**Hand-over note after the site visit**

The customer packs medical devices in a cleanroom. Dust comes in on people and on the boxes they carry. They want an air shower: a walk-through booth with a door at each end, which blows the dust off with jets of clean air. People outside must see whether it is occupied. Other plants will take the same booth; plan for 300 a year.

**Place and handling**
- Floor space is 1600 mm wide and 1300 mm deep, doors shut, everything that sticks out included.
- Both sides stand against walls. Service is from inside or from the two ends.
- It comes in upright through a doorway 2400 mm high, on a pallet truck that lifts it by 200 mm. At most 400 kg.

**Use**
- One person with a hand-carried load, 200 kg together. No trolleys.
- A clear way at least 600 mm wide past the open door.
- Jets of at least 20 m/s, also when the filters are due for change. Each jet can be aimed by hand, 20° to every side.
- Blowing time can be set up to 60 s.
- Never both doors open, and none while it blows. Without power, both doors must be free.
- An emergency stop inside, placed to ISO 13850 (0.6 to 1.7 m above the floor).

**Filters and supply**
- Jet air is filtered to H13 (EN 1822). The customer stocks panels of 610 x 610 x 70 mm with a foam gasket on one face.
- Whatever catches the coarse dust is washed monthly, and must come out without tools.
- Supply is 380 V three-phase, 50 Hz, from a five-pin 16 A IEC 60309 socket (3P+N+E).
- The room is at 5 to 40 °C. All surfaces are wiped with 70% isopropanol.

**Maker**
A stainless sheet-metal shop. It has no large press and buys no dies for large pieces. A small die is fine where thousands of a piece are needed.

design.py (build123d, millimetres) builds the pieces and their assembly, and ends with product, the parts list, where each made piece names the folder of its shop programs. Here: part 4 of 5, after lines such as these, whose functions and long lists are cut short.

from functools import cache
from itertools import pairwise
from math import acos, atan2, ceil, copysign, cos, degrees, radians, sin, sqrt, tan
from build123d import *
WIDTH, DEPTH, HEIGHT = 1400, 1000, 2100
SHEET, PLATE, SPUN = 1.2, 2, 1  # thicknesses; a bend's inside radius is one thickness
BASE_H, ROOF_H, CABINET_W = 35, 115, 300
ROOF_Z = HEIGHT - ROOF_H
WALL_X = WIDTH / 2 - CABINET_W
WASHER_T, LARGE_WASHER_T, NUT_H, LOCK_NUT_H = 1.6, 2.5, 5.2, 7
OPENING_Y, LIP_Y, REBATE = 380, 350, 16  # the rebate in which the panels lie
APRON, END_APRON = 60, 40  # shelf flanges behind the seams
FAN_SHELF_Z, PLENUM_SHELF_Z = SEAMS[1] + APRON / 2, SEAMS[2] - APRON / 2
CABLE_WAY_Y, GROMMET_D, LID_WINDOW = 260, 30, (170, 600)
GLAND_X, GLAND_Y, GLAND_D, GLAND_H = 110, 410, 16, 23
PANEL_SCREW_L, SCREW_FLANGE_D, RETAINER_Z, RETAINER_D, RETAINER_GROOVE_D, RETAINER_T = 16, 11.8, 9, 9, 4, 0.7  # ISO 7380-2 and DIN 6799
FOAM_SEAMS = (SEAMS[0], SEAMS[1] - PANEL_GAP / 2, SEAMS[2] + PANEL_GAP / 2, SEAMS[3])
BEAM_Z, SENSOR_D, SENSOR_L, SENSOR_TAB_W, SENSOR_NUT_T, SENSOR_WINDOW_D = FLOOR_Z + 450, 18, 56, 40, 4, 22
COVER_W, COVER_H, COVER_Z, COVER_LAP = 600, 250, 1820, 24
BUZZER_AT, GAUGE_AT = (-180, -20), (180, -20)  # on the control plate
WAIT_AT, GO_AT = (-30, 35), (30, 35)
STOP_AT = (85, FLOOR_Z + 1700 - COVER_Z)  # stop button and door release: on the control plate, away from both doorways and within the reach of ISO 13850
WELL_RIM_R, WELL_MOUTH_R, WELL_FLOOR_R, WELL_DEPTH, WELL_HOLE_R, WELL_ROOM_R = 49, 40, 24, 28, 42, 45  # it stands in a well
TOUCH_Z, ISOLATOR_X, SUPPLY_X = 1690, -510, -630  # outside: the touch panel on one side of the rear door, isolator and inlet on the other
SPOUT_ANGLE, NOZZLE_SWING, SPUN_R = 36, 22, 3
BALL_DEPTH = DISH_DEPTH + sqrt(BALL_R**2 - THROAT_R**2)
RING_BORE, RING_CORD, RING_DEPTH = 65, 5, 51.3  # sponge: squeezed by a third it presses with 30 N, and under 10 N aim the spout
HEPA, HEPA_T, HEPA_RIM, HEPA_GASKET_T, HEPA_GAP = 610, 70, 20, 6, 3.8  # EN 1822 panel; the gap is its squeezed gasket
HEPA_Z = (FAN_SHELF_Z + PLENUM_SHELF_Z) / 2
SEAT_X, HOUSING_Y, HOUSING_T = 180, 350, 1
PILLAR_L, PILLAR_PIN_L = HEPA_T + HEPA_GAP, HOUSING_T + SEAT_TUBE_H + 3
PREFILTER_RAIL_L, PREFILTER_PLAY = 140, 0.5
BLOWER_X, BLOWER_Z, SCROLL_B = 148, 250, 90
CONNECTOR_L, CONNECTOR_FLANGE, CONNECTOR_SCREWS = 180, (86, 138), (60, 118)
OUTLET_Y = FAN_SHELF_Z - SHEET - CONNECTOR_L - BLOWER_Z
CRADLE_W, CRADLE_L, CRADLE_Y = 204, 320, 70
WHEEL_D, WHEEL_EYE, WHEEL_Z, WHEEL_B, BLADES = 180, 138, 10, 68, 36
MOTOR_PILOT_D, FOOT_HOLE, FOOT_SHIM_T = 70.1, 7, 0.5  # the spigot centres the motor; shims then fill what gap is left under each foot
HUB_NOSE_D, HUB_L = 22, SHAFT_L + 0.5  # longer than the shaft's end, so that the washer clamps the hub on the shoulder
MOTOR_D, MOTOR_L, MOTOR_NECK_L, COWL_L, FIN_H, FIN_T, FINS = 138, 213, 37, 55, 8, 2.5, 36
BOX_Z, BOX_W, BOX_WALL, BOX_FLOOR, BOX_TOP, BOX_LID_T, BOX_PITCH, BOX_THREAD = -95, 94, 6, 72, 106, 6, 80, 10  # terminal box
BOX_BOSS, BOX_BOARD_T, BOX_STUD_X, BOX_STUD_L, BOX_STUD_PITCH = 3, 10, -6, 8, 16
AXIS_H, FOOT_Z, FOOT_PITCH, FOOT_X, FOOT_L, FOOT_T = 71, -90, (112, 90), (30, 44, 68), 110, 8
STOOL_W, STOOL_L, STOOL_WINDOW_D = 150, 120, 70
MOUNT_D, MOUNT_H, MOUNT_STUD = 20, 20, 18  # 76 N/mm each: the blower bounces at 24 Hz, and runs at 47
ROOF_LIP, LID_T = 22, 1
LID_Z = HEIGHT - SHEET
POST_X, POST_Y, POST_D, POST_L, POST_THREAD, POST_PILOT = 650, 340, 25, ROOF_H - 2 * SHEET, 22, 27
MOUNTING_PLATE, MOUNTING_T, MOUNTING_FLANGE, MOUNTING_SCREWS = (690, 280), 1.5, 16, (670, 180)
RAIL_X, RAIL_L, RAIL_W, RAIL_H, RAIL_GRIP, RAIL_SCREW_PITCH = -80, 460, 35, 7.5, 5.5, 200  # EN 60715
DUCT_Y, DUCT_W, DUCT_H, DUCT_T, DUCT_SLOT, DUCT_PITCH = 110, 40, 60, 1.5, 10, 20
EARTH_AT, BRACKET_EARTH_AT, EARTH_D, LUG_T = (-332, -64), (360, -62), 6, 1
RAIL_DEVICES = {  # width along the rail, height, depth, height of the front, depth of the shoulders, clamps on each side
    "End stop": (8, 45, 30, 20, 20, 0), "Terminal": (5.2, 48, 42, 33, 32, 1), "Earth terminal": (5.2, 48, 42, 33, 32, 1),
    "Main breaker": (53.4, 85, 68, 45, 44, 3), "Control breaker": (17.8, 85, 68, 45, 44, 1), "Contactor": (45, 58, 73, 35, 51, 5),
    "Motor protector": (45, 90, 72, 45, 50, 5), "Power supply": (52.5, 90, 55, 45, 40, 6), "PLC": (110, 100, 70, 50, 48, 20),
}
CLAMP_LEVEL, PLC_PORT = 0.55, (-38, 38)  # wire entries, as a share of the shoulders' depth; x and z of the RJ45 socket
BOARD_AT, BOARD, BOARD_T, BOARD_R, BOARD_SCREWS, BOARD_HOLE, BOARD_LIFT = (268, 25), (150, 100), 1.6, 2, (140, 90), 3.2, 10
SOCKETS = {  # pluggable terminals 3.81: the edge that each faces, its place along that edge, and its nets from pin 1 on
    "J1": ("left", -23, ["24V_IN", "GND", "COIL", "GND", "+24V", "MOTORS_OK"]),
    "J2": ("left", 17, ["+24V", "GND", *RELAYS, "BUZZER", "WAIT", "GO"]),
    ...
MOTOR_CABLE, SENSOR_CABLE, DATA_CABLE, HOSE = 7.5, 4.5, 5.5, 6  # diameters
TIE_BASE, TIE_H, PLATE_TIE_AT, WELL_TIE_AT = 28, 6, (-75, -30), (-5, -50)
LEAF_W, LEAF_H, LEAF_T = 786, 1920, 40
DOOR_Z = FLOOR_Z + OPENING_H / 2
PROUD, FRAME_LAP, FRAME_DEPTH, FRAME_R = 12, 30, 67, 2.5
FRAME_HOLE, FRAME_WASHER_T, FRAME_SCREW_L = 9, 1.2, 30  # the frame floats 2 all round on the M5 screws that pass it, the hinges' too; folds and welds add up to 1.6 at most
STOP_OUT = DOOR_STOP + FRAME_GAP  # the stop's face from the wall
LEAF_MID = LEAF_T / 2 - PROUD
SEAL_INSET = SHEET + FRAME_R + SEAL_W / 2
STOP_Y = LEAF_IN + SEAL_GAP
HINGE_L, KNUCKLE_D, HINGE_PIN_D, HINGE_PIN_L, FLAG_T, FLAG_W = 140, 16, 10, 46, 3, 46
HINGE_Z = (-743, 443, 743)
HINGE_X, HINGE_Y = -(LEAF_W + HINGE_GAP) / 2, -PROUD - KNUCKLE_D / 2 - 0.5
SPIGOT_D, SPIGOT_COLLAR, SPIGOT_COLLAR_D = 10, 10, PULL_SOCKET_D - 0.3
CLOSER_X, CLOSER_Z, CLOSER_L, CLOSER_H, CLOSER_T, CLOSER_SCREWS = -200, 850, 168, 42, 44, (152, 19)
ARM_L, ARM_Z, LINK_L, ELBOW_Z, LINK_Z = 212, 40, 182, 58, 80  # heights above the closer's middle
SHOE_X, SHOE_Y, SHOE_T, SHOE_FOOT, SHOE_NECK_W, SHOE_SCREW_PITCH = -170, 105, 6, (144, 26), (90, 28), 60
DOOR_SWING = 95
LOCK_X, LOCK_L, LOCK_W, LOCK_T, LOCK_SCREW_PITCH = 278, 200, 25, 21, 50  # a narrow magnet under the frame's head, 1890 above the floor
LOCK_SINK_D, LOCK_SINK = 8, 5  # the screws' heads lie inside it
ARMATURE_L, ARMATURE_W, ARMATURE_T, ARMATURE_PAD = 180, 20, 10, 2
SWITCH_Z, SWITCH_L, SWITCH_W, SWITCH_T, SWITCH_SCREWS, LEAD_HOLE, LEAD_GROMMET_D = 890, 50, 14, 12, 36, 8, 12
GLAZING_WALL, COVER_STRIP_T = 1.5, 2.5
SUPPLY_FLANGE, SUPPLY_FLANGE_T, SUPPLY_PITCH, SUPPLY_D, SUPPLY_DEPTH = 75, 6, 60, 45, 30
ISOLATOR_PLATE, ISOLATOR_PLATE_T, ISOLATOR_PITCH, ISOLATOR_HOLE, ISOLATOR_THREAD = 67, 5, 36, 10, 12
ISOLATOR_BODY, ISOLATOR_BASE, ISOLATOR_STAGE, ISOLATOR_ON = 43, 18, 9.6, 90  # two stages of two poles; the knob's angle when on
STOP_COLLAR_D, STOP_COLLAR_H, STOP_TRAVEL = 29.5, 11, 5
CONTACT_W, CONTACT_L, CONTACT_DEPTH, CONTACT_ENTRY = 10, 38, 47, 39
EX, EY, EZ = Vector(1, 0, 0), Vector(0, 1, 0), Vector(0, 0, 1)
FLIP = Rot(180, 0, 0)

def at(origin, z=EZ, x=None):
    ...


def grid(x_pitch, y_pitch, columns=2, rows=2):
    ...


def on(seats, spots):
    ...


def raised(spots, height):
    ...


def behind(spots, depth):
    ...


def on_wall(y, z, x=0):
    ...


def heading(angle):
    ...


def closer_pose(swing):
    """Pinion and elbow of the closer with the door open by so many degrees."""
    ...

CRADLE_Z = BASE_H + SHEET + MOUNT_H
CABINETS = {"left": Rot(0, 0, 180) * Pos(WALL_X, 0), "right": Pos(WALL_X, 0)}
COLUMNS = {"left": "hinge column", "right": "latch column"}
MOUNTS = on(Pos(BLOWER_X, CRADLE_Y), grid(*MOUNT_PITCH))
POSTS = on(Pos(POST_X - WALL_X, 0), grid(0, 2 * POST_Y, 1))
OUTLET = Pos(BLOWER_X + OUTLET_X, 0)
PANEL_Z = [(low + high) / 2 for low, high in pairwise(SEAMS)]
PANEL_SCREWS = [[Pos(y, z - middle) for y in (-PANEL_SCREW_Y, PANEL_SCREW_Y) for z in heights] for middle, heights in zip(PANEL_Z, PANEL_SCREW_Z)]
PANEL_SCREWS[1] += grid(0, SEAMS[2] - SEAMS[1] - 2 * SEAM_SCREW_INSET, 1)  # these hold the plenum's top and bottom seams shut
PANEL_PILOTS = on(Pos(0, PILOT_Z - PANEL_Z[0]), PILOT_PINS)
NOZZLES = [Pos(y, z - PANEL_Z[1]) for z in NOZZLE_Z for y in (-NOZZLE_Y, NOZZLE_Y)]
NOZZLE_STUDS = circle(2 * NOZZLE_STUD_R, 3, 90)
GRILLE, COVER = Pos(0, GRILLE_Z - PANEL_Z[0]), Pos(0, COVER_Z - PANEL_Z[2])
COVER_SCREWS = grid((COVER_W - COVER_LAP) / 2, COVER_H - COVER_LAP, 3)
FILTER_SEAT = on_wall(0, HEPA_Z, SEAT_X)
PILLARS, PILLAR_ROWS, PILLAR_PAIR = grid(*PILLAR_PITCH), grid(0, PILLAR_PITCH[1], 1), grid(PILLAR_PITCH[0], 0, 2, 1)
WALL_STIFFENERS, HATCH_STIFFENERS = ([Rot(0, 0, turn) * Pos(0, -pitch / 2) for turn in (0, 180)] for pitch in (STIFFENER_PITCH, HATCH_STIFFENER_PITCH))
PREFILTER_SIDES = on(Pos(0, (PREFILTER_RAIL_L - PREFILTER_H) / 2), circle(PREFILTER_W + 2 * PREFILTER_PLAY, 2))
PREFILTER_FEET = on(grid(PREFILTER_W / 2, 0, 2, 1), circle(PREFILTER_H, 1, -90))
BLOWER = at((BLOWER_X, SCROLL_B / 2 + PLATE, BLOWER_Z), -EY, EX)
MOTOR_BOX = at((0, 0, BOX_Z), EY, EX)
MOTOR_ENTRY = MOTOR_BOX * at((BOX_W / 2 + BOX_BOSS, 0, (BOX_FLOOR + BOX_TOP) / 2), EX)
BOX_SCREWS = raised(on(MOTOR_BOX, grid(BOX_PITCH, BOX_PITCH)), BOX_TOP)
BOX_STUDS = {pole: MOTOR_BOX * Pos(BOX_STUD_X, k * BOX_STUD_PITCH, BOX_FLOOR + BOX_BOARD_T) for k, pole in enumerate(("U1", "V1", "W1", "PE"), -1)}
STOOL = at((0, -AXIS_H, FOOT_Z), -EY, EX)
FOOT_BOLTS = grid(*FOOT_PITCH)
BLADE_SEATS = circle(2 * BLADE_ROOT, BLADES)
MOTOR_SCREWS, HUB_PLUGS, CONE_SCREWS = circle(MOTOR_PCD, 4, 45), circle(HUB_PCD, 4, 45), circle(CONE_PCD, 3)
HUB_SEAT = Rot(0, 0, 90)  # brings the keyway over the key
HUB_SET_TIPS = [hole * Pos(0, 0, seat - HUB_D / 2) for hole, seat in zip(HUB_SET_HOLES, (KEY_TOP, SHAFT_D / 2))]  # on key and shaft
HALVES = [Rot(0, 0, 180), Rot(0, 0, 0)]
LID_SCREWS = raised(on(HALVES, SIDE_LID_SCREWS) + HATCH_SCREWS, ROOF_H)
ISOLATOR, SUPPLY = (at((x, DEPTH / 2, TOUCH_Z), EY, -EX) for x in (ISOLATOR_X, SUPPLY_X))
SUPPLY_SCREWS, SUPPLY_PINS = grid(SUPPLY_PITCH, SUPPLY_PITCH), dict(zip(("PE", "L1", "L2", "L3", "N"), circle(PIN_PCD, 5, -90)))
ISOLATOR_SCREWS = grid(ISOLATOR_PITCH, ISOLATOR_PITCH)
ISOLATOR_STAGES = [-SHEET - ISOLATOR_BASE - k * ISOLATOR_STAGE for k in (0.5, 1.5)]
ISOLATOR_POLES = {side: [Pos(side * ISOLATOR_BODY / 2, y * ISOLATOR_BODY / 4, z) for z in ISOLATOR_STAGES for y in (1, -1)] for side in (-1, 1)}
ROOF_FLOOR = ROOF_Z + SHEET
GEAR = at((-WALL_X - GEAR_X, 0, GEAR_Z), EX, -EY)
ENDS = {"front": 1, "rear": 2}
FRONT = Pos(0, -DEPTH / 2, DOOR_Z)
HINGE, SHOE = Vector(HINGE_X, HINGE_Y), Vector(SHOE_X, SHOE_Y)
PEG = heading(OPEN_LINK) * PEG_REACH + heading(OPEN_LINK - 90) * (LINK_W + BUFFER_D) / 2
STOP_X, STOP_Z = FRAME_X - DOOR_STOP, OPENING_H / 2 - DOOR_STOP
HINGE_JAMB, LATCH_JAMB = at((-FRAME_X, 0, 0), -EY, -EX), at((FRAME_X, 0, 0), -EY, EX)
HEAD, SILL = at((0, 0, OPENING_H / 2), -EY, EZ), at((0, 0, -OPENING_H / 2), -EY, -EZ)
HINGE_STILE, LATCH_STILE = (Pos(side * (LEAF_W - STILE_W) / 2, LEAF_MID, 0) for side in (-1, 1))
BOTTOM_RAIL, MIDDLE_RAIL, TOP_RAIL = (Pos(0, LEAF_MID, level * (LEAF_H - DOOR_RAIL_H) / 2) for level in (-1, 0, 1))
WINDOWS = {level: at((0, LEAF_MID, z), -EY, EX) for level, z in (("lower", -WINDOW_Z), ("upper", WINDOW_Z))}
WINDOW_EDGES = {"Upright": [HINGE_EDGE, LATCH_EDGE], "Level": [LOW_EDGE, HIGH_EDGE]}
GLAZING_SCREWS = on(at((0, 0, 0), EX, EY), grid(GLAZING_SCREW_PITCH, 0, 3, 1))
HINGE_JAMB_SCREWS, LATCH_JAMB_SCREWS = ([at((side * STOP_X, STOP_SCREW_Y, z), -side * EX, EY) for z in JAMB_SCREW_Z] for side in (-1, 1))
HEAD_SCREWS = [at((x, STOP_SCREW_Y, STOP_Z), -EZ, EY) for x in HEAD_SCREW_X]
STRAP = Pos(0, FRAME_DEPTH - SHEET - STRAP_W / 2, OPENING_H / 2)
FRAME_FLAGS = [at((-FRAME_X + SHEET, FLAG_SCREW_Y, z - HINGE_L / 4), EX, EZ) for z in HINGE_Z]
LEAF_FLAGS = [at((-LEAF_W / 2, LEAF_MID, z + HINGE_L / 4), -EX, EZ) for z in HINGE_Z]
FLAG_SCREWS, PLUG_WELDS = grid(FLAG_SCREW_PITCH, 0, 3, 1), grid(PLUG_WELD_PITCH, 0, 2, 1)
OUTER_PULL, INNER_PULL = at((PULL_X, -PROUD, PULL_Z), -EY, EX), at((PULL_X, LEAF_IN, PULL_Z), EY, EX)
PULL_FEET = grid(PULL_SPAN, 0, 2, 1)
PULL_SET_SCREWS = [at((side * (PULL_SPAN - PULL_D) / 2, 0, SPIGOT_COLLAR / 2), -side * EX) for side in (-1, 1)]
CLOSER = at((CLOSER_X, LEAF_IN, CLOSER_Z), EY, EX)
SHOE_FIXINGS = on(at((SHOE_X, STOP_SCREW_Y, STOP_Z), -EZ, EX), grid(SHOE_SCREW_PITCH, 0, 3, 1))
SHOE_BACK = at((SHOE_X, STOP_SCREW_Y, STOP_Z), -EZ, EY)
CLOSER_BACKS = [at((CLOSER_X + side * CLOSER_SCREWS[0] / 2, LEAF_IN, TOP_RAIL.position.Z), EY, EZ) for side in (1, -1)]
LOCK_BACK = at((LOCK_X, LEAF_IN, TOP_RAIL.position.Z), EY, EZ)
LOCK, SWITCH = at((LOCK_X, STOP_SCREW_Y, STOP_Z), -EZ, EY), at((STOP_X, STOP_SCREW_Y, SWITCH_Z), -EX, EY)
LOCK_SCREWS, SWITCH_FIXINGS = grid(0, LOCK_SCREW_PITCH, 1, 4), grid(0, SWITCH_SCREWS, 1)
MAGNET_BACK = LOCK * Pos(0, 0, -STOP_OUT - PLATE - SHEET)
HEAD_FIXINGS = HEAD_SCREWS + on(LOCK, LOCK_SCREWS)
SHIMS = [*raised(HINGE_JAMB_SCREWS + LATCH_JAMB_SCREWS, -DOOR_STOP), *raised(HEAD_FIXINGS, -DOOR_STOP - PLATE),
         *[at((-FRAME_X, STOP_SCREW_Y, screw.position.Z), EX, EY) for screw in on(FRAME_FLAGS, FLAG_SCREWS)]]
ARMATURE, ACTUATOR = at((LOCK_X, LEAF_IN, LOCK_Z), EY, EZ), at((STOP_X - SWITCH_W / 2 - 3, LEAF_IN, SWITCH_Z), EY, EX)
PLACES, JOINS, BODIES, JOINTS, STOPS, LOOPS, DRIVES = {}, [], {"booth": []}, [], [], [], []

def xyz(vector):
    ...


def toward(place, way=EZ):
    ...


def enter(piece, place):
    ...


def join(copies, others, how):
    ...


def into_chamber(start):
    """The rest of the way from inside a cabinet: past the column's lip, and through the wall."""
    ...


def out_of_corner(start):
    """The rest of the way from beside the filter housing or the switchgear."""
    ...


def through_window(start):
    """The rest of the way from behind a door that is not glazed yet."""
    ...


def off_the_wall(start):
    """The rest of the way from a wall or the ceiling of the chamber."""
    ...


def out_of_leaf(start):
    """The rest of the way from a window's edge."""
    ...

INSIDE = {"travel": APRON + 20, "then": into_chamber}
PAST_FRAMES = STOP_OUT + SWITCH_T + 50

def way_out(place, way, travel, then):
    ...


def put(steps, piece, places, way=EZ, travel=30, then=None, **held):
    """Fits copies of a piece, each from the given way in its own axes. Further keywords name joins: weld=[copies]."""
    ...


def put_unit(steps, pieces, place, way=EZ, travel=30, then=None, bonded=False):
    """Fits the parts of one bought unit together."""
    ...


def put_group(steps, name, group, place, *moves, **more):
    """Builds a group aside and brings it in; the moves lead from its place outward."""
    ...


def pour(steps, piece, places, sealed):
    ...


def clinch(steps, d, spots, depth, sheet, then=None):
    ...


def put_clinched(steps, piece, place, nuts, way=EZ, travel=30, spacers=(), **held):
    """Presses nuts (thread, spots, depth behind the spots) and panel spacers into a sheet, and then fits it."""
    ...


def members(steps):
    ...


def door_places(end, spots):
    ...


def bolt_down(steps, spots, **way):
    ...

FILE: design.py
def fit_supply(order):
    put(order, "Supply inlet", SUPPLY, travel=50)
    put(order, "Button screw M4x12", raised(on(SUPPLY, SUPPLY_SCREWS), SUPPLY_FLANGE_T))
    put(order, "Nut M4", behind(on(SUPPLY, SUPPLY_SCREWS), SHEET), travel=2 * SUPPLY_DEPTH, then=out_of_corner)
    put(order, "Isolator body", ISOLATOR, -EZ, **INSIDE)
    put(order, "Isolator plate", ISOLATOR)
    put(order, "Button screw M4x12", raised(on(ISOLATOR, ISOLATOR_SCREWS), ISOLATOR_PLATE_T / 2))
    BODIES["isolator knob"] = put(order, "Isolator knob", ISOLATOR)
    JOINTS.append({"name": "isolator", "type": "hinge", "on": "booth", "moves": "isolator knob", "at": xyz(ISOLATOR.position),
                   "axis": toward(ISOLATOR, -EZ), "range": [0, ISOLATOR_ON], "holds_by": ["Isolator body-1", "Isolator knob-1"]})


def fit_stop_button(steps, seat):
    body, head = put_unit(steps, ["Stop button body", "Stop button head"], seat, travel=50)
    put(steps, "Stop button nut", seat * Pos(0, 0, PLATE - SPUN), -EZ)
    put(steps, "Stop button contacts", seat, -EZ)
    BODIES["stop button"] = [head]
    JOINTS.append({"name": "emergency stop", "type": "slide", "on": "booth", "moves": "stop button", "at": xyz(seat.position),
                   "axis": toward(seat, -EZ), "range": [0, STOP_TRAVEL], "holds_by": [body, head]})


def close_roof(order):
    lids, steps = Pos(0, 0, LID_Z), []
    put(order, "Roof side lid", on(lids, HALVES))
    hatch = put(steps, "Roof hatch", lids)
    put(steps, "Wall stiffener", on(lids * FLIP, HATCH_STIFFENERS), weld=hatch)  # spot welds
    put_group(order, "hatch", steps, lids, EZ * 40)
    put(order, "Button screw M4x8", on(Pos(0, 0, ROOF_Z - SHEET + LID_T), LID_SCREWS))
    put(order, "Eye bolt", raised(on(list(CABINETS.values()), POSTS), LID_Z + LID_T))


def fit_blower(order, side):
    # Every screw of the blower that has no lock nut is set with threadlocker
    cabinet, steps, wheel = CABINETS[side], [], []
    axis = cabinet * BLOWER
    inlet, back = axis * Pos(0, 0, SCROLL_B + 2 * PLATE), axis * Pos(0, 0, WHEEL_Z)
    outlet = cabinet * Pos(0, 0, BLOWER_Z + OUTLET_Y) * OUTLET
    outlet_screws = on(outlet, grid(*CONNECTOR_SCREWS))
    motor_plate = put(steps, "Motor plate", axis)
    clinch(steps, 5, outlet_screws[1::2], PLATE, motor_plate)
    wrap = put(steps, "Scroll wrap", axis * Pos(0, 0, PLATE), weld=motor_plate)
    inlet_plate = put_clinched(steps, "Inlet plate", inlet, [(5, outlet_screws[::2], PLATE), (4, on(inlet, CONE_SCREWS), PLATE)], weld=wrap)
    cradle = put(steps, "Blower cradle", cabinet * Pos(BLOWER_X, CRADLE_Y, CRADLE_Z), -EZ, weld=motor_plate + inlet_plate)
    put(steps, "Motor stool", axis * STOOL * Pos(0, 0, FOOT_SHIM_T), -EZ, weld=cradle)
    housing, _, shaft = put_unit(steps, ["Motor housing", "Motor cowl", "Motor shaft"], axis, -EZ, 200)
    put(steps, "Motor entry gland", axis * MOTOR_ENTRY)
    put(steps, "Button screw M6x12", raised(on(axis, MOTOR_SCREWS), PLATE), travel=120)
    feet = on(axis * STOOL, FOOT_BOLTS)
    put(steps, "Foot shim", feet[:2], -EX)
    put(steps, "Foot shim", feet[2:], EX)
    for piece, lift in (("Washer M6", 0), ("Lock nut M6", WASHER_T)):  # held on the foot, while the bolt is run in from below
        put(steps, piece, behind(feet, FOOT_T + lift), travel=2, then=lambda start: [EX * copysign(STOOL_W, start.X - axis.position.X)])
    put(steps, "Hex bolt M6x25", raised(feet, FOOT_SHIM_T + PLATE), then=lambda start: [Vector(toward(axis, -EZ * MOTOR_L))])
    hub = put(wheel, "Wheel hub", axis * HUB_SEAT)
    back_disc = put(wheel, "Wheel disc", back, weld=hub)  # plug welds
    blades = put(wheel, "Blade", on(back, BLADE_SEATS), weld=back_disc)  # fused in their slots from outside
    put(wheel, "Wheel ring", back * Pos(0, 0, WHEEL_B - SHEET), weld=blades)  # the whole rotor is then balanced on its bore to G6.3, or 24 g mm
    put_group(steps, f"{side} wheel", wheel, axis, EZ * 130)
    retainer = put(steps, "Shaft washer", axis * Pos(0, 0, HUB_L), travel=100)
    retainer += put(steps, "Button screw M5x10", axis * Pos(0, 0, HUB_L + PLATE), travel=100)
    retainer += put(steps, "Set screw M5x8", raised(on(axis * HUB_SEAT, HUB_SET_TIPS), 8), travel=15, then=lambda start: [Vector(toward(axis, EZ * 100))])
    put(steps, "Inlet cone", inlet)
    put(steps, "Inlet guard", inlet * Pos(0, 0, SPUN))
    put(steps, "Button screw M4x8", raised(on(inlet, CONE_SCREWS), SPUN + SHEET))
    mounts = raised(on(cabinet, MOUNTS), BASE_H + SHEET)
    for mount in mounts:
        put_unit(order, ["Mount rubber", "Mount foot", "Mount top"], mount, bonded=True, **INSIDE)
    put_group(order, f"{side} blower", steps, cabinet, EZ * 28, -EX * 400)
    put(order, "Washer M6", raised(mounts, MOUNT_H + PLATE))
    put(order, "Lock nut M6", raised(mounts, MOUNT_H + PLATE + WASHER_T))
    put(order, "Duct connector", outlet, -EY, 200, lambda start: [-EZ * APRON, *into_chamber(start)])
    put(order, "Button screw M5x8", raised(outlet_screws, PLATE), travel=15, then=into_chamber)
    put(order, "Button screw M5x8", behind(outlet_screws, PLATE - CONNECTOR_L), **INSIDE)
    BODIES[f"{side} wheel"] = [shaft, *members(wheel), *retainer]
    JOINTS.append({"name": f"{side} blower", "type": "hinge", "on": "booth", "moves": f"{side} wheel", "at": xyz(axis.position), "axis": toward(axis)})
    DRIVES.append({"joint": f"{side} blower", "by": [housing, shaft], "rated": 1.88, "peak": 4.1, "speed": 2800 * 6, "brake": False})
    beam = cabinet * on_wall(0, BEAM_Z)
    put(order, "Sensor nut", beam * Pos(0, 0, -REBATE))
    put(order, "Beam sender" if side == "left" else "Beam receiver", beam, travel=70)
    put(order, "Sensor nut", behind([beam], REBATE + SHEET), travel=50, then=lambda start: [EY * 2 * SENSOR_TAB_W, *into_chamber(start)])


def fit_hepa(order, side):
    seat = CABINETS[side] * FILTER_SEAT
    frame, *_ = put_unit(order, ["HEPA frame", "HEPA pack", "HEPA gasket"], seat * Pos(0, 0, HEPA_GAP), travel=250, bonded=True)
    join([frame], [frame.replace("HEPA frame", "Filter ledge")], "rests")
    put(order, "Clamp bar", raised(on(seat, PILLAR_ROWS), PILLAR_L), travel=150)
    bolt_down(order, raised(on(seat, PILLARS), PILLAR_L + PLATE), travel=150)


def fit_nozzle(steps, seat):
    dish_steps = []
    dish = put(dish_steps, "Nozzle dish", seat)
    put(dish_steps, "Nozzle stud", behind(on(seat, NOZZLE_STUDS), -SPUN), -EZ, press=dish)
    name = f"nozzle {len(PLACES['Nozzle dish'])}"
    put_group(steps, f"{name} dish", dish_steps, seat, EZ * 40)
    centre = seat * Pos(0, 0, -BALL_DEPTH)
    BODIES[name] = put(steps, "Nozzle ball", centre, -EZ, 60)
    friction = put(steps, "Nozzle O-ring", seat * Pos(0, 0, -RING_DEPTH), -EZ)  # ring and throat have a film of PFPE grease
    put(steps, "Nozzle cup", seat, -EZ, 80)
    put(steps, "Nut M3", behind(on(seat, NOZZLE_STUDS), SHEET + SPUN), travel=80)
    JOINTS.append({"name": name, "type": "ball", "on": "booth", "moves": name, "at": xyz(centre.position), "axis": toward(seat),
                   "range": [-NOZZLE_SWING, NOZZLE_SWING], "holds_by": friction + BODIES[name]})


def fit_controls(order, seat):
    steps = []
    plate = put(steps, "Control plate", seat)
    put(steps, "Stop well", seat * Pos(*STOP_AT, PLATE), travel=40, weld=plate)  # tack welds from behind
    fit_stop_button(steps, seat * Pos(*STOP_AT, PLATE - WELL_DEPTH))
    put(steps, "Tie mount", on(seat, [at(PLATE_TIE_AT, -EZ, EY), at(WELL_TIE_AT, -EZ, EX)]), glue=plate)
    gauge, wait, go, buzzer = (seat * Pos(*spot, PLATE) for spot in (GAUGE_AT, WAIT_AT, GO_AT, BUZZER_AT))
    for lamp, spot in (("Wait lamp", wait), ("Go lamp", go)):
        put_unit(steps, [lamp, f"{lamp} lens"], spot, bonded=True)
        put(steps, f"{lamp} nut", behind([spot], PLATE))
    put(steps, "Buzzer", buzzer, travel=50)
    put(steps, "Buzzer nut", buzzer, -EZ, 50)
    put_unit(steps, ["Gauge case", "Gauge dial", "Gauge window"], gauge, travel=60, bonded=True)
    put(steps, "Gauge nut", behind([gauge], PLATE), travel=60)
    put_group(order, "controls", steps, seat, EZ * (WELL_DEPTH + CONTACT_DEPTH + PAST_FRAMES), -EY * COVER_H)

def fit_panels(order, side):
    cabinet, columns = CABINETS[side], [f"{end.title()} {COLUMNS[side]}-1" for end in ENDS]
    for level, (piece, tape) in enumerate((("Return panel", "Return foam"), ("Nozzle panel", "Panel foam"), ("Header panel", "Header foam"))):
        seat, steps = cabinet * on_wall(0, PANEL_Z[level]), []
        screws = on(seat, PANEL_SCREWS[level])
        sheet = put(steps, piece, seat)
        if piece == "Return panel":
            put(steps, "Pilot pin", behind(on(seat, PANEL_PILOTS), 0), -EZ, press=sheet)
            put(steps, "Thumb screw", screws)
            put(steps, "Retainer", behind(screws, RETAINER_Z), -EX, 8, lambda start: [EX * copysign(50, start.X)])
            pocket = seat * GRILLE * Pos(0, 0, -SHEET)
            rails = put(steps, "Prefilter rail", on(pocket, PREFILTER_SIDES + PREFILTER_FEET), -EZ, weld=sheet)
            frame, _ = put_unit(steps, ["Prefilter frame", "Prefilter pad"], pocket, EY, PREFILTER_RAIL_L + 5,
                                lambda start: [EX * copysign(50, start.X)], bonded=True)
            join([frame], rails[-2:], "rests")
        elif piece == "Nozzle panel":
            put(steps, "Wall stiffener", on(behind([seat], SHEET), WALL_STIFFENERS), weld=sheet)  # spot welds
            for nozzle in on(seat, NOZZLES):
                fit_nozzle(steps, nozzle)
        else:
            clinch(steps, 4, on(seat * COVER, COVER_SCREWS), SHEET, sheet)
        put(order, tape, cabinet * on_wall(0, sum(FOAM_SEAMS[level:level + 2]) / 2, REBATE), glue=columns)
        put_group(order, f"{side} {piece.lower()}", steps, seat, EZ * 120, EY * copysign(50, DOOR_Z - PANEL_Z[level]))
        if piece != "Return panel":
            put(order, "Flange screw", screws, travel=PAST_FRAMES)
    seat = cabinet * on_wall(0, COVER_Z)
    if side == "left":
        put(order, "Service cover", seat, travel=PAST_FRAMES)
    else:
        fit_controls(order, seat)
    put(order, "Button screw M4x8", raised(on(seat, COVER_SCREWS), LID_T if side == "left" else PLATE), travel=PAST_FRAMES)


def fit_frame(order, end):
    steps, hand, outward, opening = [], end.title(), door_places(end, HEAD)[0], HALVES[end == "front"] * FRONT
    head = put(steps, f"{hand} frame head", door_places(end, HEAD))
    put(steps, "Shoe backing", door_places(end, SHOE_BACK * Pos(0, 0, -SHEET)), -EZ, 60, weld=head)  # tack welds, as on the spacers
    put(steps, "Frame spacer", door_places(end, behind(HEAD_FIXINGS, SHEET)), travel=60, weld=head)
    strap, up = (STRAP, EZ) if end == "front" else (STRAP * Pos(0, 0, PLATE) * FLIP, -EZ)
    put(steps, "Head strap", door_places(end, strap), up, 40, weld=head)  # stitch welds on both edges
    jambs = []
    for name, seat, screws in (("hinge", HINGE_JAMB, HINGE_JAMB_SCREWS), ("latch", LATCH_JAMB, LATCH_JAMB_SCREWS)):
        jambs += put(steps, f"{hand} {name} jamb", door_places(end, seat), EX, 60, weld=head)
        put(steps, "Frame spacer", door_places(end, behind(screws, SHEET)), travel=60, weld=jambs[-1:])
    put(steps, "Sill", door_places(end, SILL), EX, 60, weld=jambs)
    for seat, member, seal in ((HINGE_JAMB, jambs[:1], "Jamb seal"), (LATCH_JAMB, jambs[1:], "Jamb seal"), (HEAD, head, "Head seal")):
        put(steps, seal, door_places(end, seat * Pos(-SEAL_INSET, 0, -STOP_Y)), travel=60, glue=member)
    put_group(order, f"{end} frame", steps, outward, EZ * 100)
    put(order, "Frame shim", door_places(end, SHIMS), EX, FRAME_DEPTH, off_the_wall)
    screws = door_places(end, HINGE_JAMB_SCREWS + LATCH_JAMB_SCREWS + HEAD_SCREWS)
    put(order, "Large washer M5", screws)
    put(order, "Flange screw M5x30", raised(screws, FRAME_WASHER_T), travel=40)
    pour(order, "Frame joint", [opening], head + jambs)
    put(order, "Lead grommet", door_places(end, behind([SWITCH], STOP_OUT + SHEET)), snap=[f"{hand} latch column-1"], then=into_chamber)
    put(order, "Lead grommet", door_places(end, MAGNET_BACK * FLIP), travel=ROOF_H, snap=["Roof pan-1"])


def fit_lock(order, end):
    magnet = put(order, "Lock magnet", door_places(end, LOCK))
    put(order, "Cap screw M4x50", door_places(end, raised(on(LOCK, LOCK_SCREWS), LOCK_W - LOCK_SINK)), travel=70)  # set with threadlocker
    put(order, "Door switch", door_places(end, SWITCH))
    put(order, "Tapping screw", door_places(end, raised(on(SWITCH, SWITCH_FIXINGS), SWITCH_T / 2)))
    put(order, "Lock pad", door_places(end, LOCK), glue=magnet)


def build_leaf(end):
    steps, top_steps, hand, sideways = [], [], end.title(), -EY if end == "front" else EY
    hinge_stile = put(steps, "Hinge stile", door_places(end, HINGE_STILE))
    for flag in door_places(end, raised(LEAF_FLAGS, -SHEET)):  # plug welds
        put(steps, "Hinge backing", flag, EX, HEIGHT - flag.position.Z, weld=hinge_stile)
    top = put(top_steps, f"{hand} top rail", door_places(end, TOP_RAIL), weld=hinge_stile)
    put(top_steps, "Closer backing", door_places(end, raised(CLOSER_BACKS, -SHEET)), sideways, 220, weld=top)
    put(top_steps, "Lock backing", door_places(end, LOCK_BACK * Pos(0, 0, -SHEET)), -sideways, 60, weld=top)
    put_group(steps, f"{end} top rail", top_steps, Pos(), EX * 30)
    middle = put(steps, "Middle rail", door_places(end, MIDDLE_RAIL), EX, weld=hinge_stile)
    bottom = put(steps, "Bottom rail", door_places(end, BOTTOM_RAIL), EX, weld=hinge_stile)
    latch_stile = put(steps, f"{hand} latch stile", door_places(end, LATCH_STILE), EX, weld=top + middle + bottom)
    for seat, stile in ((HINGE_STILE, hinge_stile), (LATCH_STILE, latch_stile)):
        put(steps, "Stile cap", door_places(end, raised([seat, seat * FLIP], LEAF_H / 2)), weld=stile)
    pull_steps = []
    pull = put(pull_steps, "Outer pull", door_places(end, OUTER_PULL))
    put(pull_steps, "Pull insert", door_places(end, on(OUTER_PULL, PULL_FEET)), -EZ, weld=pull)
    put(steps, "Pull spigot", door_places(end, on(INNER_PULL, PULL_FEET)), travel=50)
    put_group(steps, f"{end} outer pull", pull_steps, door_places(end, OUTER_PULL)[0], EZ * 30)
    put(steps, "Cap screw M6x60", door_places(end, raised(on(INNER_PULL, PULL_FEET), SPIGOT_COLLAR)), travel=70)
    put(steps, "Inner pull", door_places(end, INNER_PULL))
    put(steps, "Set screw", door_places(end, on(INNER_PULL, PULL_SET_SCREWS)), travel=10)  # set with threadlocker
    put(steps, "Door sweep", door_places(end, Pos(0, LEAF_MID, -LEAF_H / 2)), -EZ, glue=bottom)
    put(steps, "Armature pad", door_places(end, ARMATURE))
    armature = door_places(end, ARMATURE * Pos(0, 0, ARMATURE_PAD + ARMATURE_T))
    put(steps, "Lock armature", armature)
    put(steps, "Sunk screw M6x20", armature)  # set with threadlocker, once the armature is shimmed to meet its magnet
    put(steps, "Switch magnet", door_places(end, ACTUATOR))
    put(steps, "Tapping screw", door_places(end, raised(on(ACTUATOR, SWITCH_FIXINGS), SWITCH_T / 2)))
    return steps


def glaze_door(order, end):
    steps, hand, number = [], end.title(), ENDS[end]
    stiles, rails = (f"Hinge stile-{number}", f"{hand} latch stile-1"), (f"Bottom rail-{number}", f"Middle rail-{number}", f"{hand} top rail-1")
    for (level, window), its_rails in zip(WINDOWS.items(), pairwise(rails)):
        seat, glass = door_places(end, window)[0], []
        edges = {lie: on(window, spots) for lie, spots in WINDOW_EDGES.items()}
        for (lie, spots), tubes in zip(edges.items(), (stiles, its_rails)):
            for spot, tube in zip(door_places(end, spots), tubes):  # bonded all along with MS polymer, and screwed
                put(steps, f"{lie} glazing frame", spot, travel=LEAF_T, glue=[tube])
            put(steps, "Tapping screw", door_places(end, raised(on(spots, GLAZING_SCREWS), GLAZING_WALL)), then=out_of_leaf)
        pane = put(glass, "Pane", seat)
        for lie, spots in edges.items():
            for gasket in put(glass, f"{lie} gasket", door_places(end, spots), -EX, glue=pane):  # bedded in glazing silicone, on glass and frame
                join([gasket], [gasket.replace("gasket", "glazing frame")], "glue")
        put_group(steps, f"{end} {level} window", glass, seat, EZ * LEAF_T)
        for lie, spots in edges.items():
            for bead in put(steps, f"{lie} glazing bead", door_places(end, spots), travel=LEAF_T):
                join([bead], [bead.replace("bead", "frame")], "snap")
    BODIES[f"{end} door"] += members(steps)
    order += steps


def hang_door(order, end):
    hand, door, number = end.title(), f"{end} door", ENDS[end]
    hinges = door_places(end, [Pos(HINGE_X, HINGE_Y, z) for z in HINGE_Z])
    axis = {"at": xyz(hinges[1].position), "axis": [0, 0, -1 if end == "front" else 1]}
    put(order, f"{hand} hinge pin flag", hinges, EX)
    put(order, "Sunk screw M5x12", door_places(end, raised(on(FRAME_FLAGS, FLAG_SCREWS), FLAG_T)))
    put(order, "Hinge washer", raised(hinges, -0.5), travel=60)
    leaf = build_leaf(end)
    put(leaf, f"{hand} hinge door flag", hinges, -EX)
    put(leaf, "Sunk screw M5x12", door_places(end, raised(on(LEAF_FLAGS, FLAG_SCREWS), FLAG_T)))
    put_group(order, f"{end} leaf", leaf, Pos(), EZ * (HINGE_PIN_L + 6), EY * (-200 if end == "front" else 200), turn={**axis, "angle": 90})

    pinion, elbow = closer_pose(0)
    body_seat, arm_seat, link_seat, elbow_seat, shoe_seat = door_places(end, [
        CLOSER, at(pinion + EZ * CLOSER_Z, EZ, elbow - pinion), at(SHOE + EZ * CLOSER_Z, EZ, elbow - SHOE), Pos(elbow + EZ * (CLOSER_Z + ELBOW_Z)), Pos(SHOE + EZ * STOP_Z)])
    body, arm, link, shoe = closer = [enter("Closer body", body_seat), enter("Closer arm", arm_seat), enter("Closer link", link_seat), enter(f"{hand} closer shoe", shoe_seat)]
    buffer = enter("Closer buffer", door_places(end, Pos(SHOE + PEG + EZ * (CLOSER_Z + LINK_Z)))[0])
    join([buffer], [shoe], "glue")
    order.append({"put": [*closer, buffer], **way_out(body_seat, EZ, 30, through_window)})
    screws = put(order, "Button screw M5x16", raised(on(body_seat, grid(*CLOSER_SCREWS)), 8), then=through_window)
    put(order, "Button screw M6x16", door_places(end, raised(SHOE_FIXINGS, SHOE_T)), travel=35, then=through_window)

    BODIES.update({door: [*members(leaf), body, *screws], f"{end} closer arm": [arm], f"{end} closer link": [link]})
    JOINTS.extend([
        {"name": door, "type": "hinge", "on": "booth", "moves": door, **axis, "range": [0, DOOR_SWING]},
        {"name": f"{end} closer arm", "type": "hinge", "on": door, "moves": f"{end} closer arm", "at": xyz(arm_seat.position), "axis": [0, 0, 1]},
        {"name": f"{end} closer link", "type": "hinge", "on": "booth", "moves": f"{end} closer link", "at": xyz(link_seat.position + EZ * LINK_Z), "axis": [0, 0, 1]},
    ])
    LOOPS.append({"between": [f"{end} closer arm", f"{end} closer link"], "at": xyz(elbow_seat.position), "axis": [0, 0, 1]})
    STOPS.extend([{"joint": door, "at": 0, "between": [f"Lock armature-{number}", f"Lock magnet-{number}"]},
                  {"joint": door, "at": DOOR_SWING, "between": [link, buffer]}])


# ======== Wiring: mains along the back of the booth, 24 V along its front
HARNESSES = []
BACK_SIDE, FRONT_SIDE = 1, -1
LOWER, UPPER = 1, -1  # the sides of the rail
PHASES = {"1": "brown", "2": "black", "3": "grey"}
LINE_AMPS, LINE_MM2, MOTOR_AMPS = 3.2, 2.5, 1.4
EARTH_WIRE = f"{LINE_MM2} mm2 green-yellow"
SIGNAL_AMPS = {"24V_IN": 1.9, "+24V": 0.5, "GND": 0.5, "SAFE": 0.5, "LAMP": 0.5, "COIL": 0.15, "FRONT_MAGNET": 0.17, "REAR_MAGNET": 0.17}
NEAR_LANE, FAR_LANE = (DUCT_Y - 6, 12), (DUCT_Y + 10, 12)  # y and height of a loom in its duct
DUCT_ENDS = (RAIL_X - RAIL_L / 2, RAIL_X + RAIL_L / 2)
SENSOR_TAIL = 305
SUPPLY_LOOM = 9
SHELF_TOP = PLENUM_SHELF_Z + SHEET
ROOF_TIE_X = (-230, -90, 50, 190)


def place_of(copy):
    piece, number = copy.rsplit("-", 1)
    return PLACES[piece][int(number) - 1]


def wire_end(copy, by, spot, **more):
    """An end at a spot of the copy: the wires leave along its z, and their row is its x."""
    place = place_of(copy) * spot
    return {"on": copy, "by": by, "at": xyz(place.position), "out": toward(place), "row": toward(place, EX), **more}


def clamps(copy, side, first=1, count=1):
    """Ferrules in neighbouring clamps of a device on the rail, counted from the left."""
    width, height, _, _, shoulder, poles = RAIL_DEVICES[copy.rsplit("-", 1)[0]]
    middle = (width * ((first - 1 + count / 2) / poles - 0.5), side * height / 2, RAIL_GRIP + CLAMP_LEVEL * shoulder)
    return wire_end(copy, "ferrule", at(middle, EY * side, EX), pitch=round(width / poles, 2))


def plug(ref, **more):
    return {"board": "Relay board-1", "ref": ref, "keyed": "coding pins", **more}


def gear(x, y, z):
    """A point over the mounting plate."""
    return tuple((GEAR * Pos(x, y, z)).position)


def slot_of(end):
    """The duct's slot that lies nearest to an end: its x, its side of the rail and the wires' height."""
    x, y, z = (GEAR.inverse() * Pos(*end["at"])).position
    return RAIL_X + DUCT_PITCH * round((x - RAIL_X) / DUCT_PITCH), copysign(1, y), z


def through_slot(end, walls=(-1,)):
    """Points that lead an end's wires through the duct's inner wall (-1) and outer wall (1)."""
    x, side, z = slot_of(end)
    return [gear(x, side * (DUCT_Y + wall * (DUCT_W / 2 + 6)), z) for wall in walls]


def over_the_rib(x_side, y_side, way=CABINET_W / 2):
    """Points from the middle of the roof through the rib's grommet and down through the roof's, which lies so far into the cabinet."""
    return [(x_side * (WALL_X + x), y_side * CABLE_WAY_Y, ROOF_Z + z) for x, z in ((-20, ROOF_H / 2), (20, ROOF_H / 2), (way - 40, ROOF_H / 2), (way, 10), (way, -20))]


class Harness:
    """Collects ends, holds, runs and wires; the harness is laid at this point of the order, after its tie mounts."""

    def __init__(self, order, name, **ends):
        self.order, self.ends = order, ends
        self.entry = {"name": name, "after": members(order)[-1], "ends": ends, "holds": {}, "runs": [], "wires": [], "cables": []}
        HARNESSES.append(self.entry)

    def hold(self, point, along, **by):
        name = f"h{len(self.entry['holds']) + 1}"
        self.entry["holds"][name] = {**by, "at": xyz(point), "along": xyz(along)}
        return name

    def tie_to(self, mount, d):
        seat = place_of(mount)
        return self.hold((seat * Pos(0, 0, TIE_H + d / 2)).position, toward(seat, EX), tie=mount)

    def tie(self, sheet, point, along, d, facing=EZ):
        """Sticks a mount to a sheet, and ties a bundle of diameter d to it."""
        if point[2] > ROOF_Z:
            way = {"travel": ROOF_H}
        else:
            way = {"then": out_of_corner} if sheet.startswith("Filter housing") else INSIDE
        self.entry["after"], = put(self.order, "Tie mount", at(point, facing, along), glue=[sheet], **way)
        return self.tie_to(self.entry["after"], d)

    def floor_tie(self, x, y, along, d):
        return self.tie("Roof pan-1", (x, y, ROOF_FLOOR), along, d)

    def shelf_tie(self, x, y, d, along=EY):
        return self.tie(f"Plenum shelf-{1 if x < 0 else 2}", (x, y, SHELF_TOP), along, d)

    def plate_tie(self, x, y, along, d):
        return self.tie("Mounting plate-1", gear(x, y, 0), along, d, EX)

    def gland(self, copy):
        return self.hold((place_of(copy) * Pos(0, 0, 8)).position, toward(place_of(copy)), by=copy)

    def span(self, start, points, end):
        """The length of an easy curve from one hold to the next."""
        holds = [self.entry["holds"][name] for name in (start, end)]
        way = [Vector(point) for point in (holds[0]["at"], *points, holds[1]["at"])]
        tangents = [Vector(hold["along"]) * copysign(1, step.dot(Vector(hold["along"]))) for hold, step in zip(holds, (way[1] - way[0], way[-1] - way[-2]))]
        return ceil(Edge.make_spline(way, tangents).length + 1)

    def run(self, *via, **more):
        """Ends and holds in turn, with free lengths and leading points between them. From hold to hold the cable is drawn snug."""
        stops, way = [k for k, each in enumerate(via) if isinstance(each, str)], [via[0]]
        for start, end in pairwise(stops):
            between = via[start + 1:end]
            points = [xyz(each) for each in between if isinstance(each, tuple)]
            if not more.get("dressed"):
                way.append(self.span(via[start], points, via[end]) if len(points) == len(between) else between[0])
            way += [*points, via[end]]
        self.entry["runs"].append({"via": way, **more})

    def loom(self, side, lane, names, enters=(), leaves=()):
        """Dresses wires along a duct, with a branch through a slot to each end named. enters and leaves: the way on from the duct's ends."""
        y, z = side * lane[0], lane[1]
        trunk = [*enters, gear(DUCT_ENDS[0], y, z)] if enters else []
        for name in names:
            slot, = through_slot(self.ends[name])
            x, _, level = slot_of(self.ends[name])
            if not trunk:
                trunk = [name, slot, gear(x, y, level)]
            elif name == names[-1] and not leaves:
                self.run(*trunk, gear(x, y, level), slot, name, dressed=True)
            else:
                fork = self.hold(gear(x, y, z), toward(GEAR, EX))
                self.run(*trunk, fork, dressed=True, **({"in": f"Wiring duct-{(side + 3) // 2}"} if len(trunk) == 1 else {}))
                self.run(name, slot, fork, dressed=True)
                trunk = [fork]
        if leaves:
            self.run(*trunk, gear(DUCT_ENDS[1], y, z), *leaves, dressed=True)

    def wire(self, net, start, end, kind, amps=0):
        self.entry["wires"].append([net, start, end, kind, amps])

    def phases(self, net, start, end, amps, mm2=1.5):
        for pin, colour in PHASES.items():
            self.wire(net + pin, f"{start}.{pin}", f"{end}.{pin}", f"{mm2} mm2 {colour}", amps)

    def signals(self, ref, taken=0, **counts):
        """Wires from a socket's free pins, in turn, to the first pins of the ends named."""
        pins = [f"{end}.{pin + 1}" for end, count in counts.items() for pin in range(count)]
        for pin, (net, far) in enumerate(zip(SOCKETS[ref][2][taken:], pins), taken + 1):
            self.wire(net, f"{ref}.{pin}", far, f"0.5 mm2 {'white' if net == 'GND' else 'blue'}", SIGNAL_AMPS.get(net, 0.03))

    def cable(self, kind, d, start, end, **more):
        self.entry["cables"].append({"kind": kind, "d": d, "from": start, "to": end, **more})

    def lead(self, ref, end, first=1, count=2):
        """A unit's cable, into a socket's plug."""
        nets = SOCKETS[ref][2][first - 1:first - 1 + count]
        self.cable(f"{count}x0.25 cable", SENSOR_CABLE, ref, end,
                   cores=[[net, str(first + k), str(k + 1), ("brown", "blue", "black")[k], SIGNAL_AMPS[nets[0]] if nets[0] != "+24V" else 0.03] for k, net in enumerate(nets)])


def wire_supply(order):
    def isolator(side):
        poles = [xyz(spot.position) for spot in on(place_of("Isolator body-1"), ISOLATOR_POLES[side])]
        return wire_end("Isolator body-1", "ferrule", at((side * ISOLATOR_BODY / 2, 0, sum(ISOLATOR_STAGES) / 2), EX * side, EY), pins=dict(zip("1234", poles)))

    level, wall, back = TOUCH_Z, DEPTH / 2, Pos(0, 0, -SUPPLY_DEPTH)
    inlet = wire_end("Supply inlet-1", "ferrule", back * FLIP, pins={pole: xyz((place_of("Supply inlet-1") * back * spot).position) for pole, spot in SUPPLY_PINS.items()})
    h = Harness(order, "Supply", inlet=inlet, isolator_in=isolator(1), isolator_out=isolator(-1),
                earth=clamps("Earth terminal-1", LOWER), breaker=clamps("Main breaker-1", LOWER, 1, 3), control=clamps("Control breaker-1", LOWER),
                contactor=clamps("Contactor-1", LOWER, 1, 3), left=clamps("Motor protector-1", LOWER, 1, 3),
                right=clamps("Motor protector-2", LOWER, 1, 3), psu=clamps("Power supply-1", LOWER, 3, 2))
    fork = h.hold((SUPPLY_X, wall - 80, level), -EY)
    h.run("inlet", fork, dressed=True)
    h.run(fork, (SUPPLY_X, wall - 105, level), (SUPPLY_X + 45, wall - 105, level), (SUPPLY_X + 45, wall - 29, level), "isolator_in", dressed=True, cover="sleeve")
    on_column = h.tie("Rear hinge column-1", (ISOLATOR_X - 60, wall - SHEET, level + 70), -EX, SUPPLY_LOOM, -EY)
    on_plate = h.plate_tie(DUCT_ENDS[0] - 18, FAR_LANE[0], -EY, SUPPLY_LOOM)
    h.run(fork, gear(-385, FAR_LANE[0], 12), on_plate, dressed=True)
    h.run("isolator_out", (ISOLATOR_X + 70, wall - 29, level), (ISOLATOR_X + 70, wall - 29, level + 70), (ISOLATOR_X, wall - 12, level + 70), on_column,
          gear(12 - wall, 40, 12), gear(-375, 40, 12), gear(-375, FAR_LANE[0], 12), on_plate, dressed=True, cover="sleeve")
    h.loom(LOWER, FAR_LANE, ["earth", "breaker", "control", "contactor", "left", "right", "psu"], enters=[on_plate])
    for pin, colour in PHASES.items():
        h.wire(f"L{pin}", f"inlet.L{pin}", f"isolator_in.{pin}", f"{LINE_MM2} mm2 {colour}", LINE_AMPS)
    h.wire("N", "inlet.N", "isolator_in.4", f"{LINE_MM2} mm2 blue", 0.4)
    h.wire("PE", "inlet.PE", "earth.1", EARTH_WIRE)
    h.phases("1L", "isolator_out", "breaker", LINE_AMPS, LINE_MM2)
    h.wire("1N", "isolator_out.4", "psu.2", "1.5 mm2 blue", 0.4)
    h.wire("CONTROL_L", "control.1", "psu.1", "0.75 mm2 brown", 0.4)
    for side in CABINETS:  # each clamp of the contactor is made for two wires
        h.phases("3L", "contactor", side, MOTOR_AMPS)


def wire_panel(order):
    h = Harness(order, "Feeders", breaker=clamps("Main breaker-1", UPPER, 1, 3), control=clamps("Control breaker-1", UPPER),
                contactor=clamps("Contactor-1", UPPER, 1, 3))
    h.loom(UPPER, NEAR_LANE, list(h.ends))
    h.phases("2L", "breaker", "contactor", LINE_AMPS)
    h.wire("2L1", "contactor.1", "control.1", "1.5 mm2 brown", 0.4)

    h = Harness(order, "Motor links", left=clamps("Motor protector-1", UPPER, 1, 3), right=clamps("Motor protector-2", UPPER, 1, 3),
                left_out=clamps("Terminal-2", UPPER, 0, 3), right_out=clamps("Terminal-5", UPPER, 0, 4), minus=clamps("Power supply-1", UPPER, 5))
    h.loom(UPPER, NEAR_LANE, list(h.ends))
    for side in CABINETS:
        h.phases(f"{side.upper()}_T", side, f"{side}_out", MOTOR_AMPS)
    h.wire("PE>GND", "right_out.4", "minus.1", "1.5 mm2 green-yellow")  # makes the 24 V a PELV circuit

    board_x, board_z = BOARD_AT[0] - BOARD[0] / 2, BOARD_LIFT + 4
    h = Harness(order, "Starter loom", coil=clamps("Contactor-1", UPPER, 4, 2), left=clamps("Motor protector-1", UPPER, 4, 2),
                right=clamps("Motor protector-2", UPPER, 4, 2), psu=clamps("Power supply-1", UPPER, 3, 2), J1=plug("J1"))
    h.loom(UPPER, FAR_LANE, ["coil", "left", "right", "psu"],
           leaves=[gear(board_x - 25, -FAR_LANE[0], board_z), gear(board_x - 32, BOARD_AT[1] + SOCKETS["J1"][1], board_z), "J1"])
    h.signals("J1", psu=2, coil=2, left=1, right=1)
    h.wire("LEFT_OK", "left.2", "right.2", "0.5 mm2 blue", 0.03)

    h = Harness(order, "PLC outputs", plc=clamps("PLC-1", UPPER, 10, 9), J2=plug("J2"))
    h.loom(UPPER, (NEAR_LANE[0], 34), ["plc"], leaves=[gear(board_x - 32, -NEAR_LANE[0], 34), gear(board_x - 42, BOARD_AT[1] + SOCKETS["J2"][1], board_z + 6), "J2"])
    h.signals("J2", plc=9)

    h = Harness(order, "PLC inputs", plc=clamps("PLC-1", LOWER, 3, 8), J3=plug("J3"))
    h.loom(LOWER, FAR_LANE, ["plc"], leaves=[gear(BOARD_AT[0] + SOCKETS["J3"][1], FAR_LANE[0], board_z), "J3"])
    h.signals("J3", plc=8)


def wire_earths(order):
    bonds = (("Plate earth", clamps("Earth terminal-1", UPPER), "Earth stud-2", MOUNTING_T, EX, 60),
             ("Casing earth", clamps("Earth terminal-2", LOWER), "Earth stud-1", SHEET, -EX, 85))
    for name, terminal, stud, sheet, way, length in bonds:  # each lug lies between two nuts
        seat = place_of(stud) * Pos(0, 0, sheet) * Rot(0, 0, 30)
        put(order, "Nut M6", seat, **INSIDE)
        h = Harness(order, name, terminal=terminal, stud=wire_end(stud, "ring M6", at((0, 0, sheet + NUT_H), way, EZ)))
        h.run("terminal", length, "stud")
        h.wire("PE", "terminal.1", "stud.1", EARTH_WIRE)
        put(order, "Nut M6", seat * Pos(0, 0, NUT_H + LUG_T), **INSIDE)


def down_the_cabinet(h, side, end, use, d):
    """The holds from the top room, through the plenum between two glands, to the fan shelf's underside."""
    number, x_side = (1, -1) if side == "left" else (2, 1)
    y_side = FRONT_SIDE if end == "front" else BACK_SIDE
    x, housing = x_side * (WALL_X + GLAND_X), (x_side * (WALL_X + SEAT_X + TIE_BASE), y_side * HOUSING_Y)
    return [h.gland(f"{use} gland-{2 * number}"), *[h.tie(f"Filter housing-{number}", (*housing, HEPA_Z + z), -EZ, d, EY * y_side) for z in (170, -170)],
            h.gland(f"{use} gland-{2 * number - 1}"), (x, y_side * (GLAND_Y - 50), FAN_SHELF_Z - 80),
            h.tie(f"Fan shelf-{number}", (x, y_side * 230, FAN_SHELF_Z - SHEET), -EY * y_side, d, -EZ)]


def wire_motor(order, side):
    number, sign = (1, -1) if side == "left" else (2, 1)
    motor = f"Motor housing-{number}"
    jacket = place_of(motor) * MOTOR_ENTRY * Pos(0, 0, -BOX_BOSS - BOX_WALL - 3)
    h = Harness(order, f"{side.title()} motor", terminals=clamps(f"Terminal-{3 * number - 1}", LOWER, 0, 4),
                jacket={"by": "strip", "at": xyz(jacket.position), "along": toward(jacket, -EZ)},
                **{pole: wire_end(motor, "ring M4", stud * at((0, 0, 0), EX, EZ)) for pole, stud in BOX_STUDS.items()})
    y, shelf_z = jacket.position.Y, FAN_SHELF_Z - SHEET
    way = [240 if side == "left" else 235, *through_slot(h.ends["terminals"], (-1, 1))]
    if side == "left":
        way += [h.shelf_tie(-WALL_X - 170, 150, MOTOR_CABLE, heading(70)), h.shelf_tie(-WALL_X - 140, 270, MOTOR_CABLE, heading(80)), (-WALL_X - GLAND_X - 10, GLAND_Y - 35, SHELF_TOP + 62)]
    else:  # up behind the rear column, and across the roof
        way += [h.shelf_tie(-WALL_X - 130, 40, MOTOR_CABLE, EX), *[h.shelf_tie(-WALL_X - 55, along, MOTOR_CABLE) for along in (140, 245, 350)],
                *[h.tie("Rear hinge column-1", (-WALL_X - SHEET, GLAND_Y, SHELF_TOP + rise), EZ, MOTOR_CABLE, -EX) for rise in (105, 250)],
                630, (-WALL_X - 45, POST_Y + 30, ROOF_Z - 60), (-WALL_X - 120, CABLE_WAY_Y + 25, ROOF_Z - 55), *over_the_rib(-1, BACK_SIDE)[::-1],
                *[h.floor_tie(x, CABLE_WAY_Y, EX, MOTOR_CABLE) for x in ROOF_TIE_X], *over_the_rib(1, BACK_SIDE)]
    way += down_the_cabinet(h, side, "rear", "Motor", MOTOR_CABLE)
    if side == "left":  # this motor lies toward the front
        way.append(h.tie("Fan shelf-1", (-WALL_X - GLAND_X, -50, shelf_z), -EY, MOTOR_CABLE, -EZ))
    way.append(h.tie(f"Fan shelf-{number}", (sign * (WALL_X + SEAT_X), y, shelf_z), EX * sign, MOTOR_CABLE, -EZ))
    entry = h.gland(f"Motor entry gland-{number}")
    h.run("terminals", *way, 338, (sign * (WIDTH / 2 - 45), y, BEAM_Z - 30), entry)  # the last loop lets the blower rock on its mounts
    h.run(entry, 20, "jacket")
    cores = [*[[f"{side.upper()}_T{pin}", pin, pin, colour, MOTOR_AMPS] for pin, colour in PHASES.items()], ["PE", "4", "4", "green-yellow", 0]]
    h.cable("4G0.75 cable", MOTOR_CABLE, "terminals", "jacket", cores=cores)
    # L2 goes to W1 and L3 to V1: the shaft then turns anticlockwise seen from its end (IEC 60034-8), as wheel and scroll need
    for (net, pin, _, colour, amps), pole, length in zip(cores, ("U1", "W1", "V1", "PE"), (40, 40, 35, 55)):  # the earth core is the last to tear
        h.run("jacket", length, pole)
        h.wire(net, f"jacket.{pin}", f"{pole}.1", f"0.75 mm2 {colour}", amps)
    put(order, "Nut M4", raised(on(place_of(motor), BOX_STUDS.values()), LUG_T), **INSIDE)
    put(order, "Motor box lid", place_of(motor) * MOTOR_BOX * Pos(0, 0, BOX_TOP), **INSIDE)
    put(order, "Button screw M4x12", raised(on(place_of(motor), BOX_SCREWS), BOX_LID_T), **INSIDE)


def wire_sender(order):
    h = Harness(order, "Beam sender", J4=plug("J4", fitted_in_place=True), sensor=wire_end("Beam sender-1", "lead", at((0, 0, -SENSOR_L), -EZ)))
    h.run("J4", 145, h.shelf_tie(-WALL_X - 185, -350, SENSOR_CABLE, heading(-40)), (-WALL_X - GLAND_X - 20, 16 - GLAND_Y, SHELF_TOP + 52),
          *down_the_cabinet(h, "left", "front", "Sensor", SENSOR_CABLE), SENSOR_TAIL, "sensor")
    h.lead("J4", "sensor")
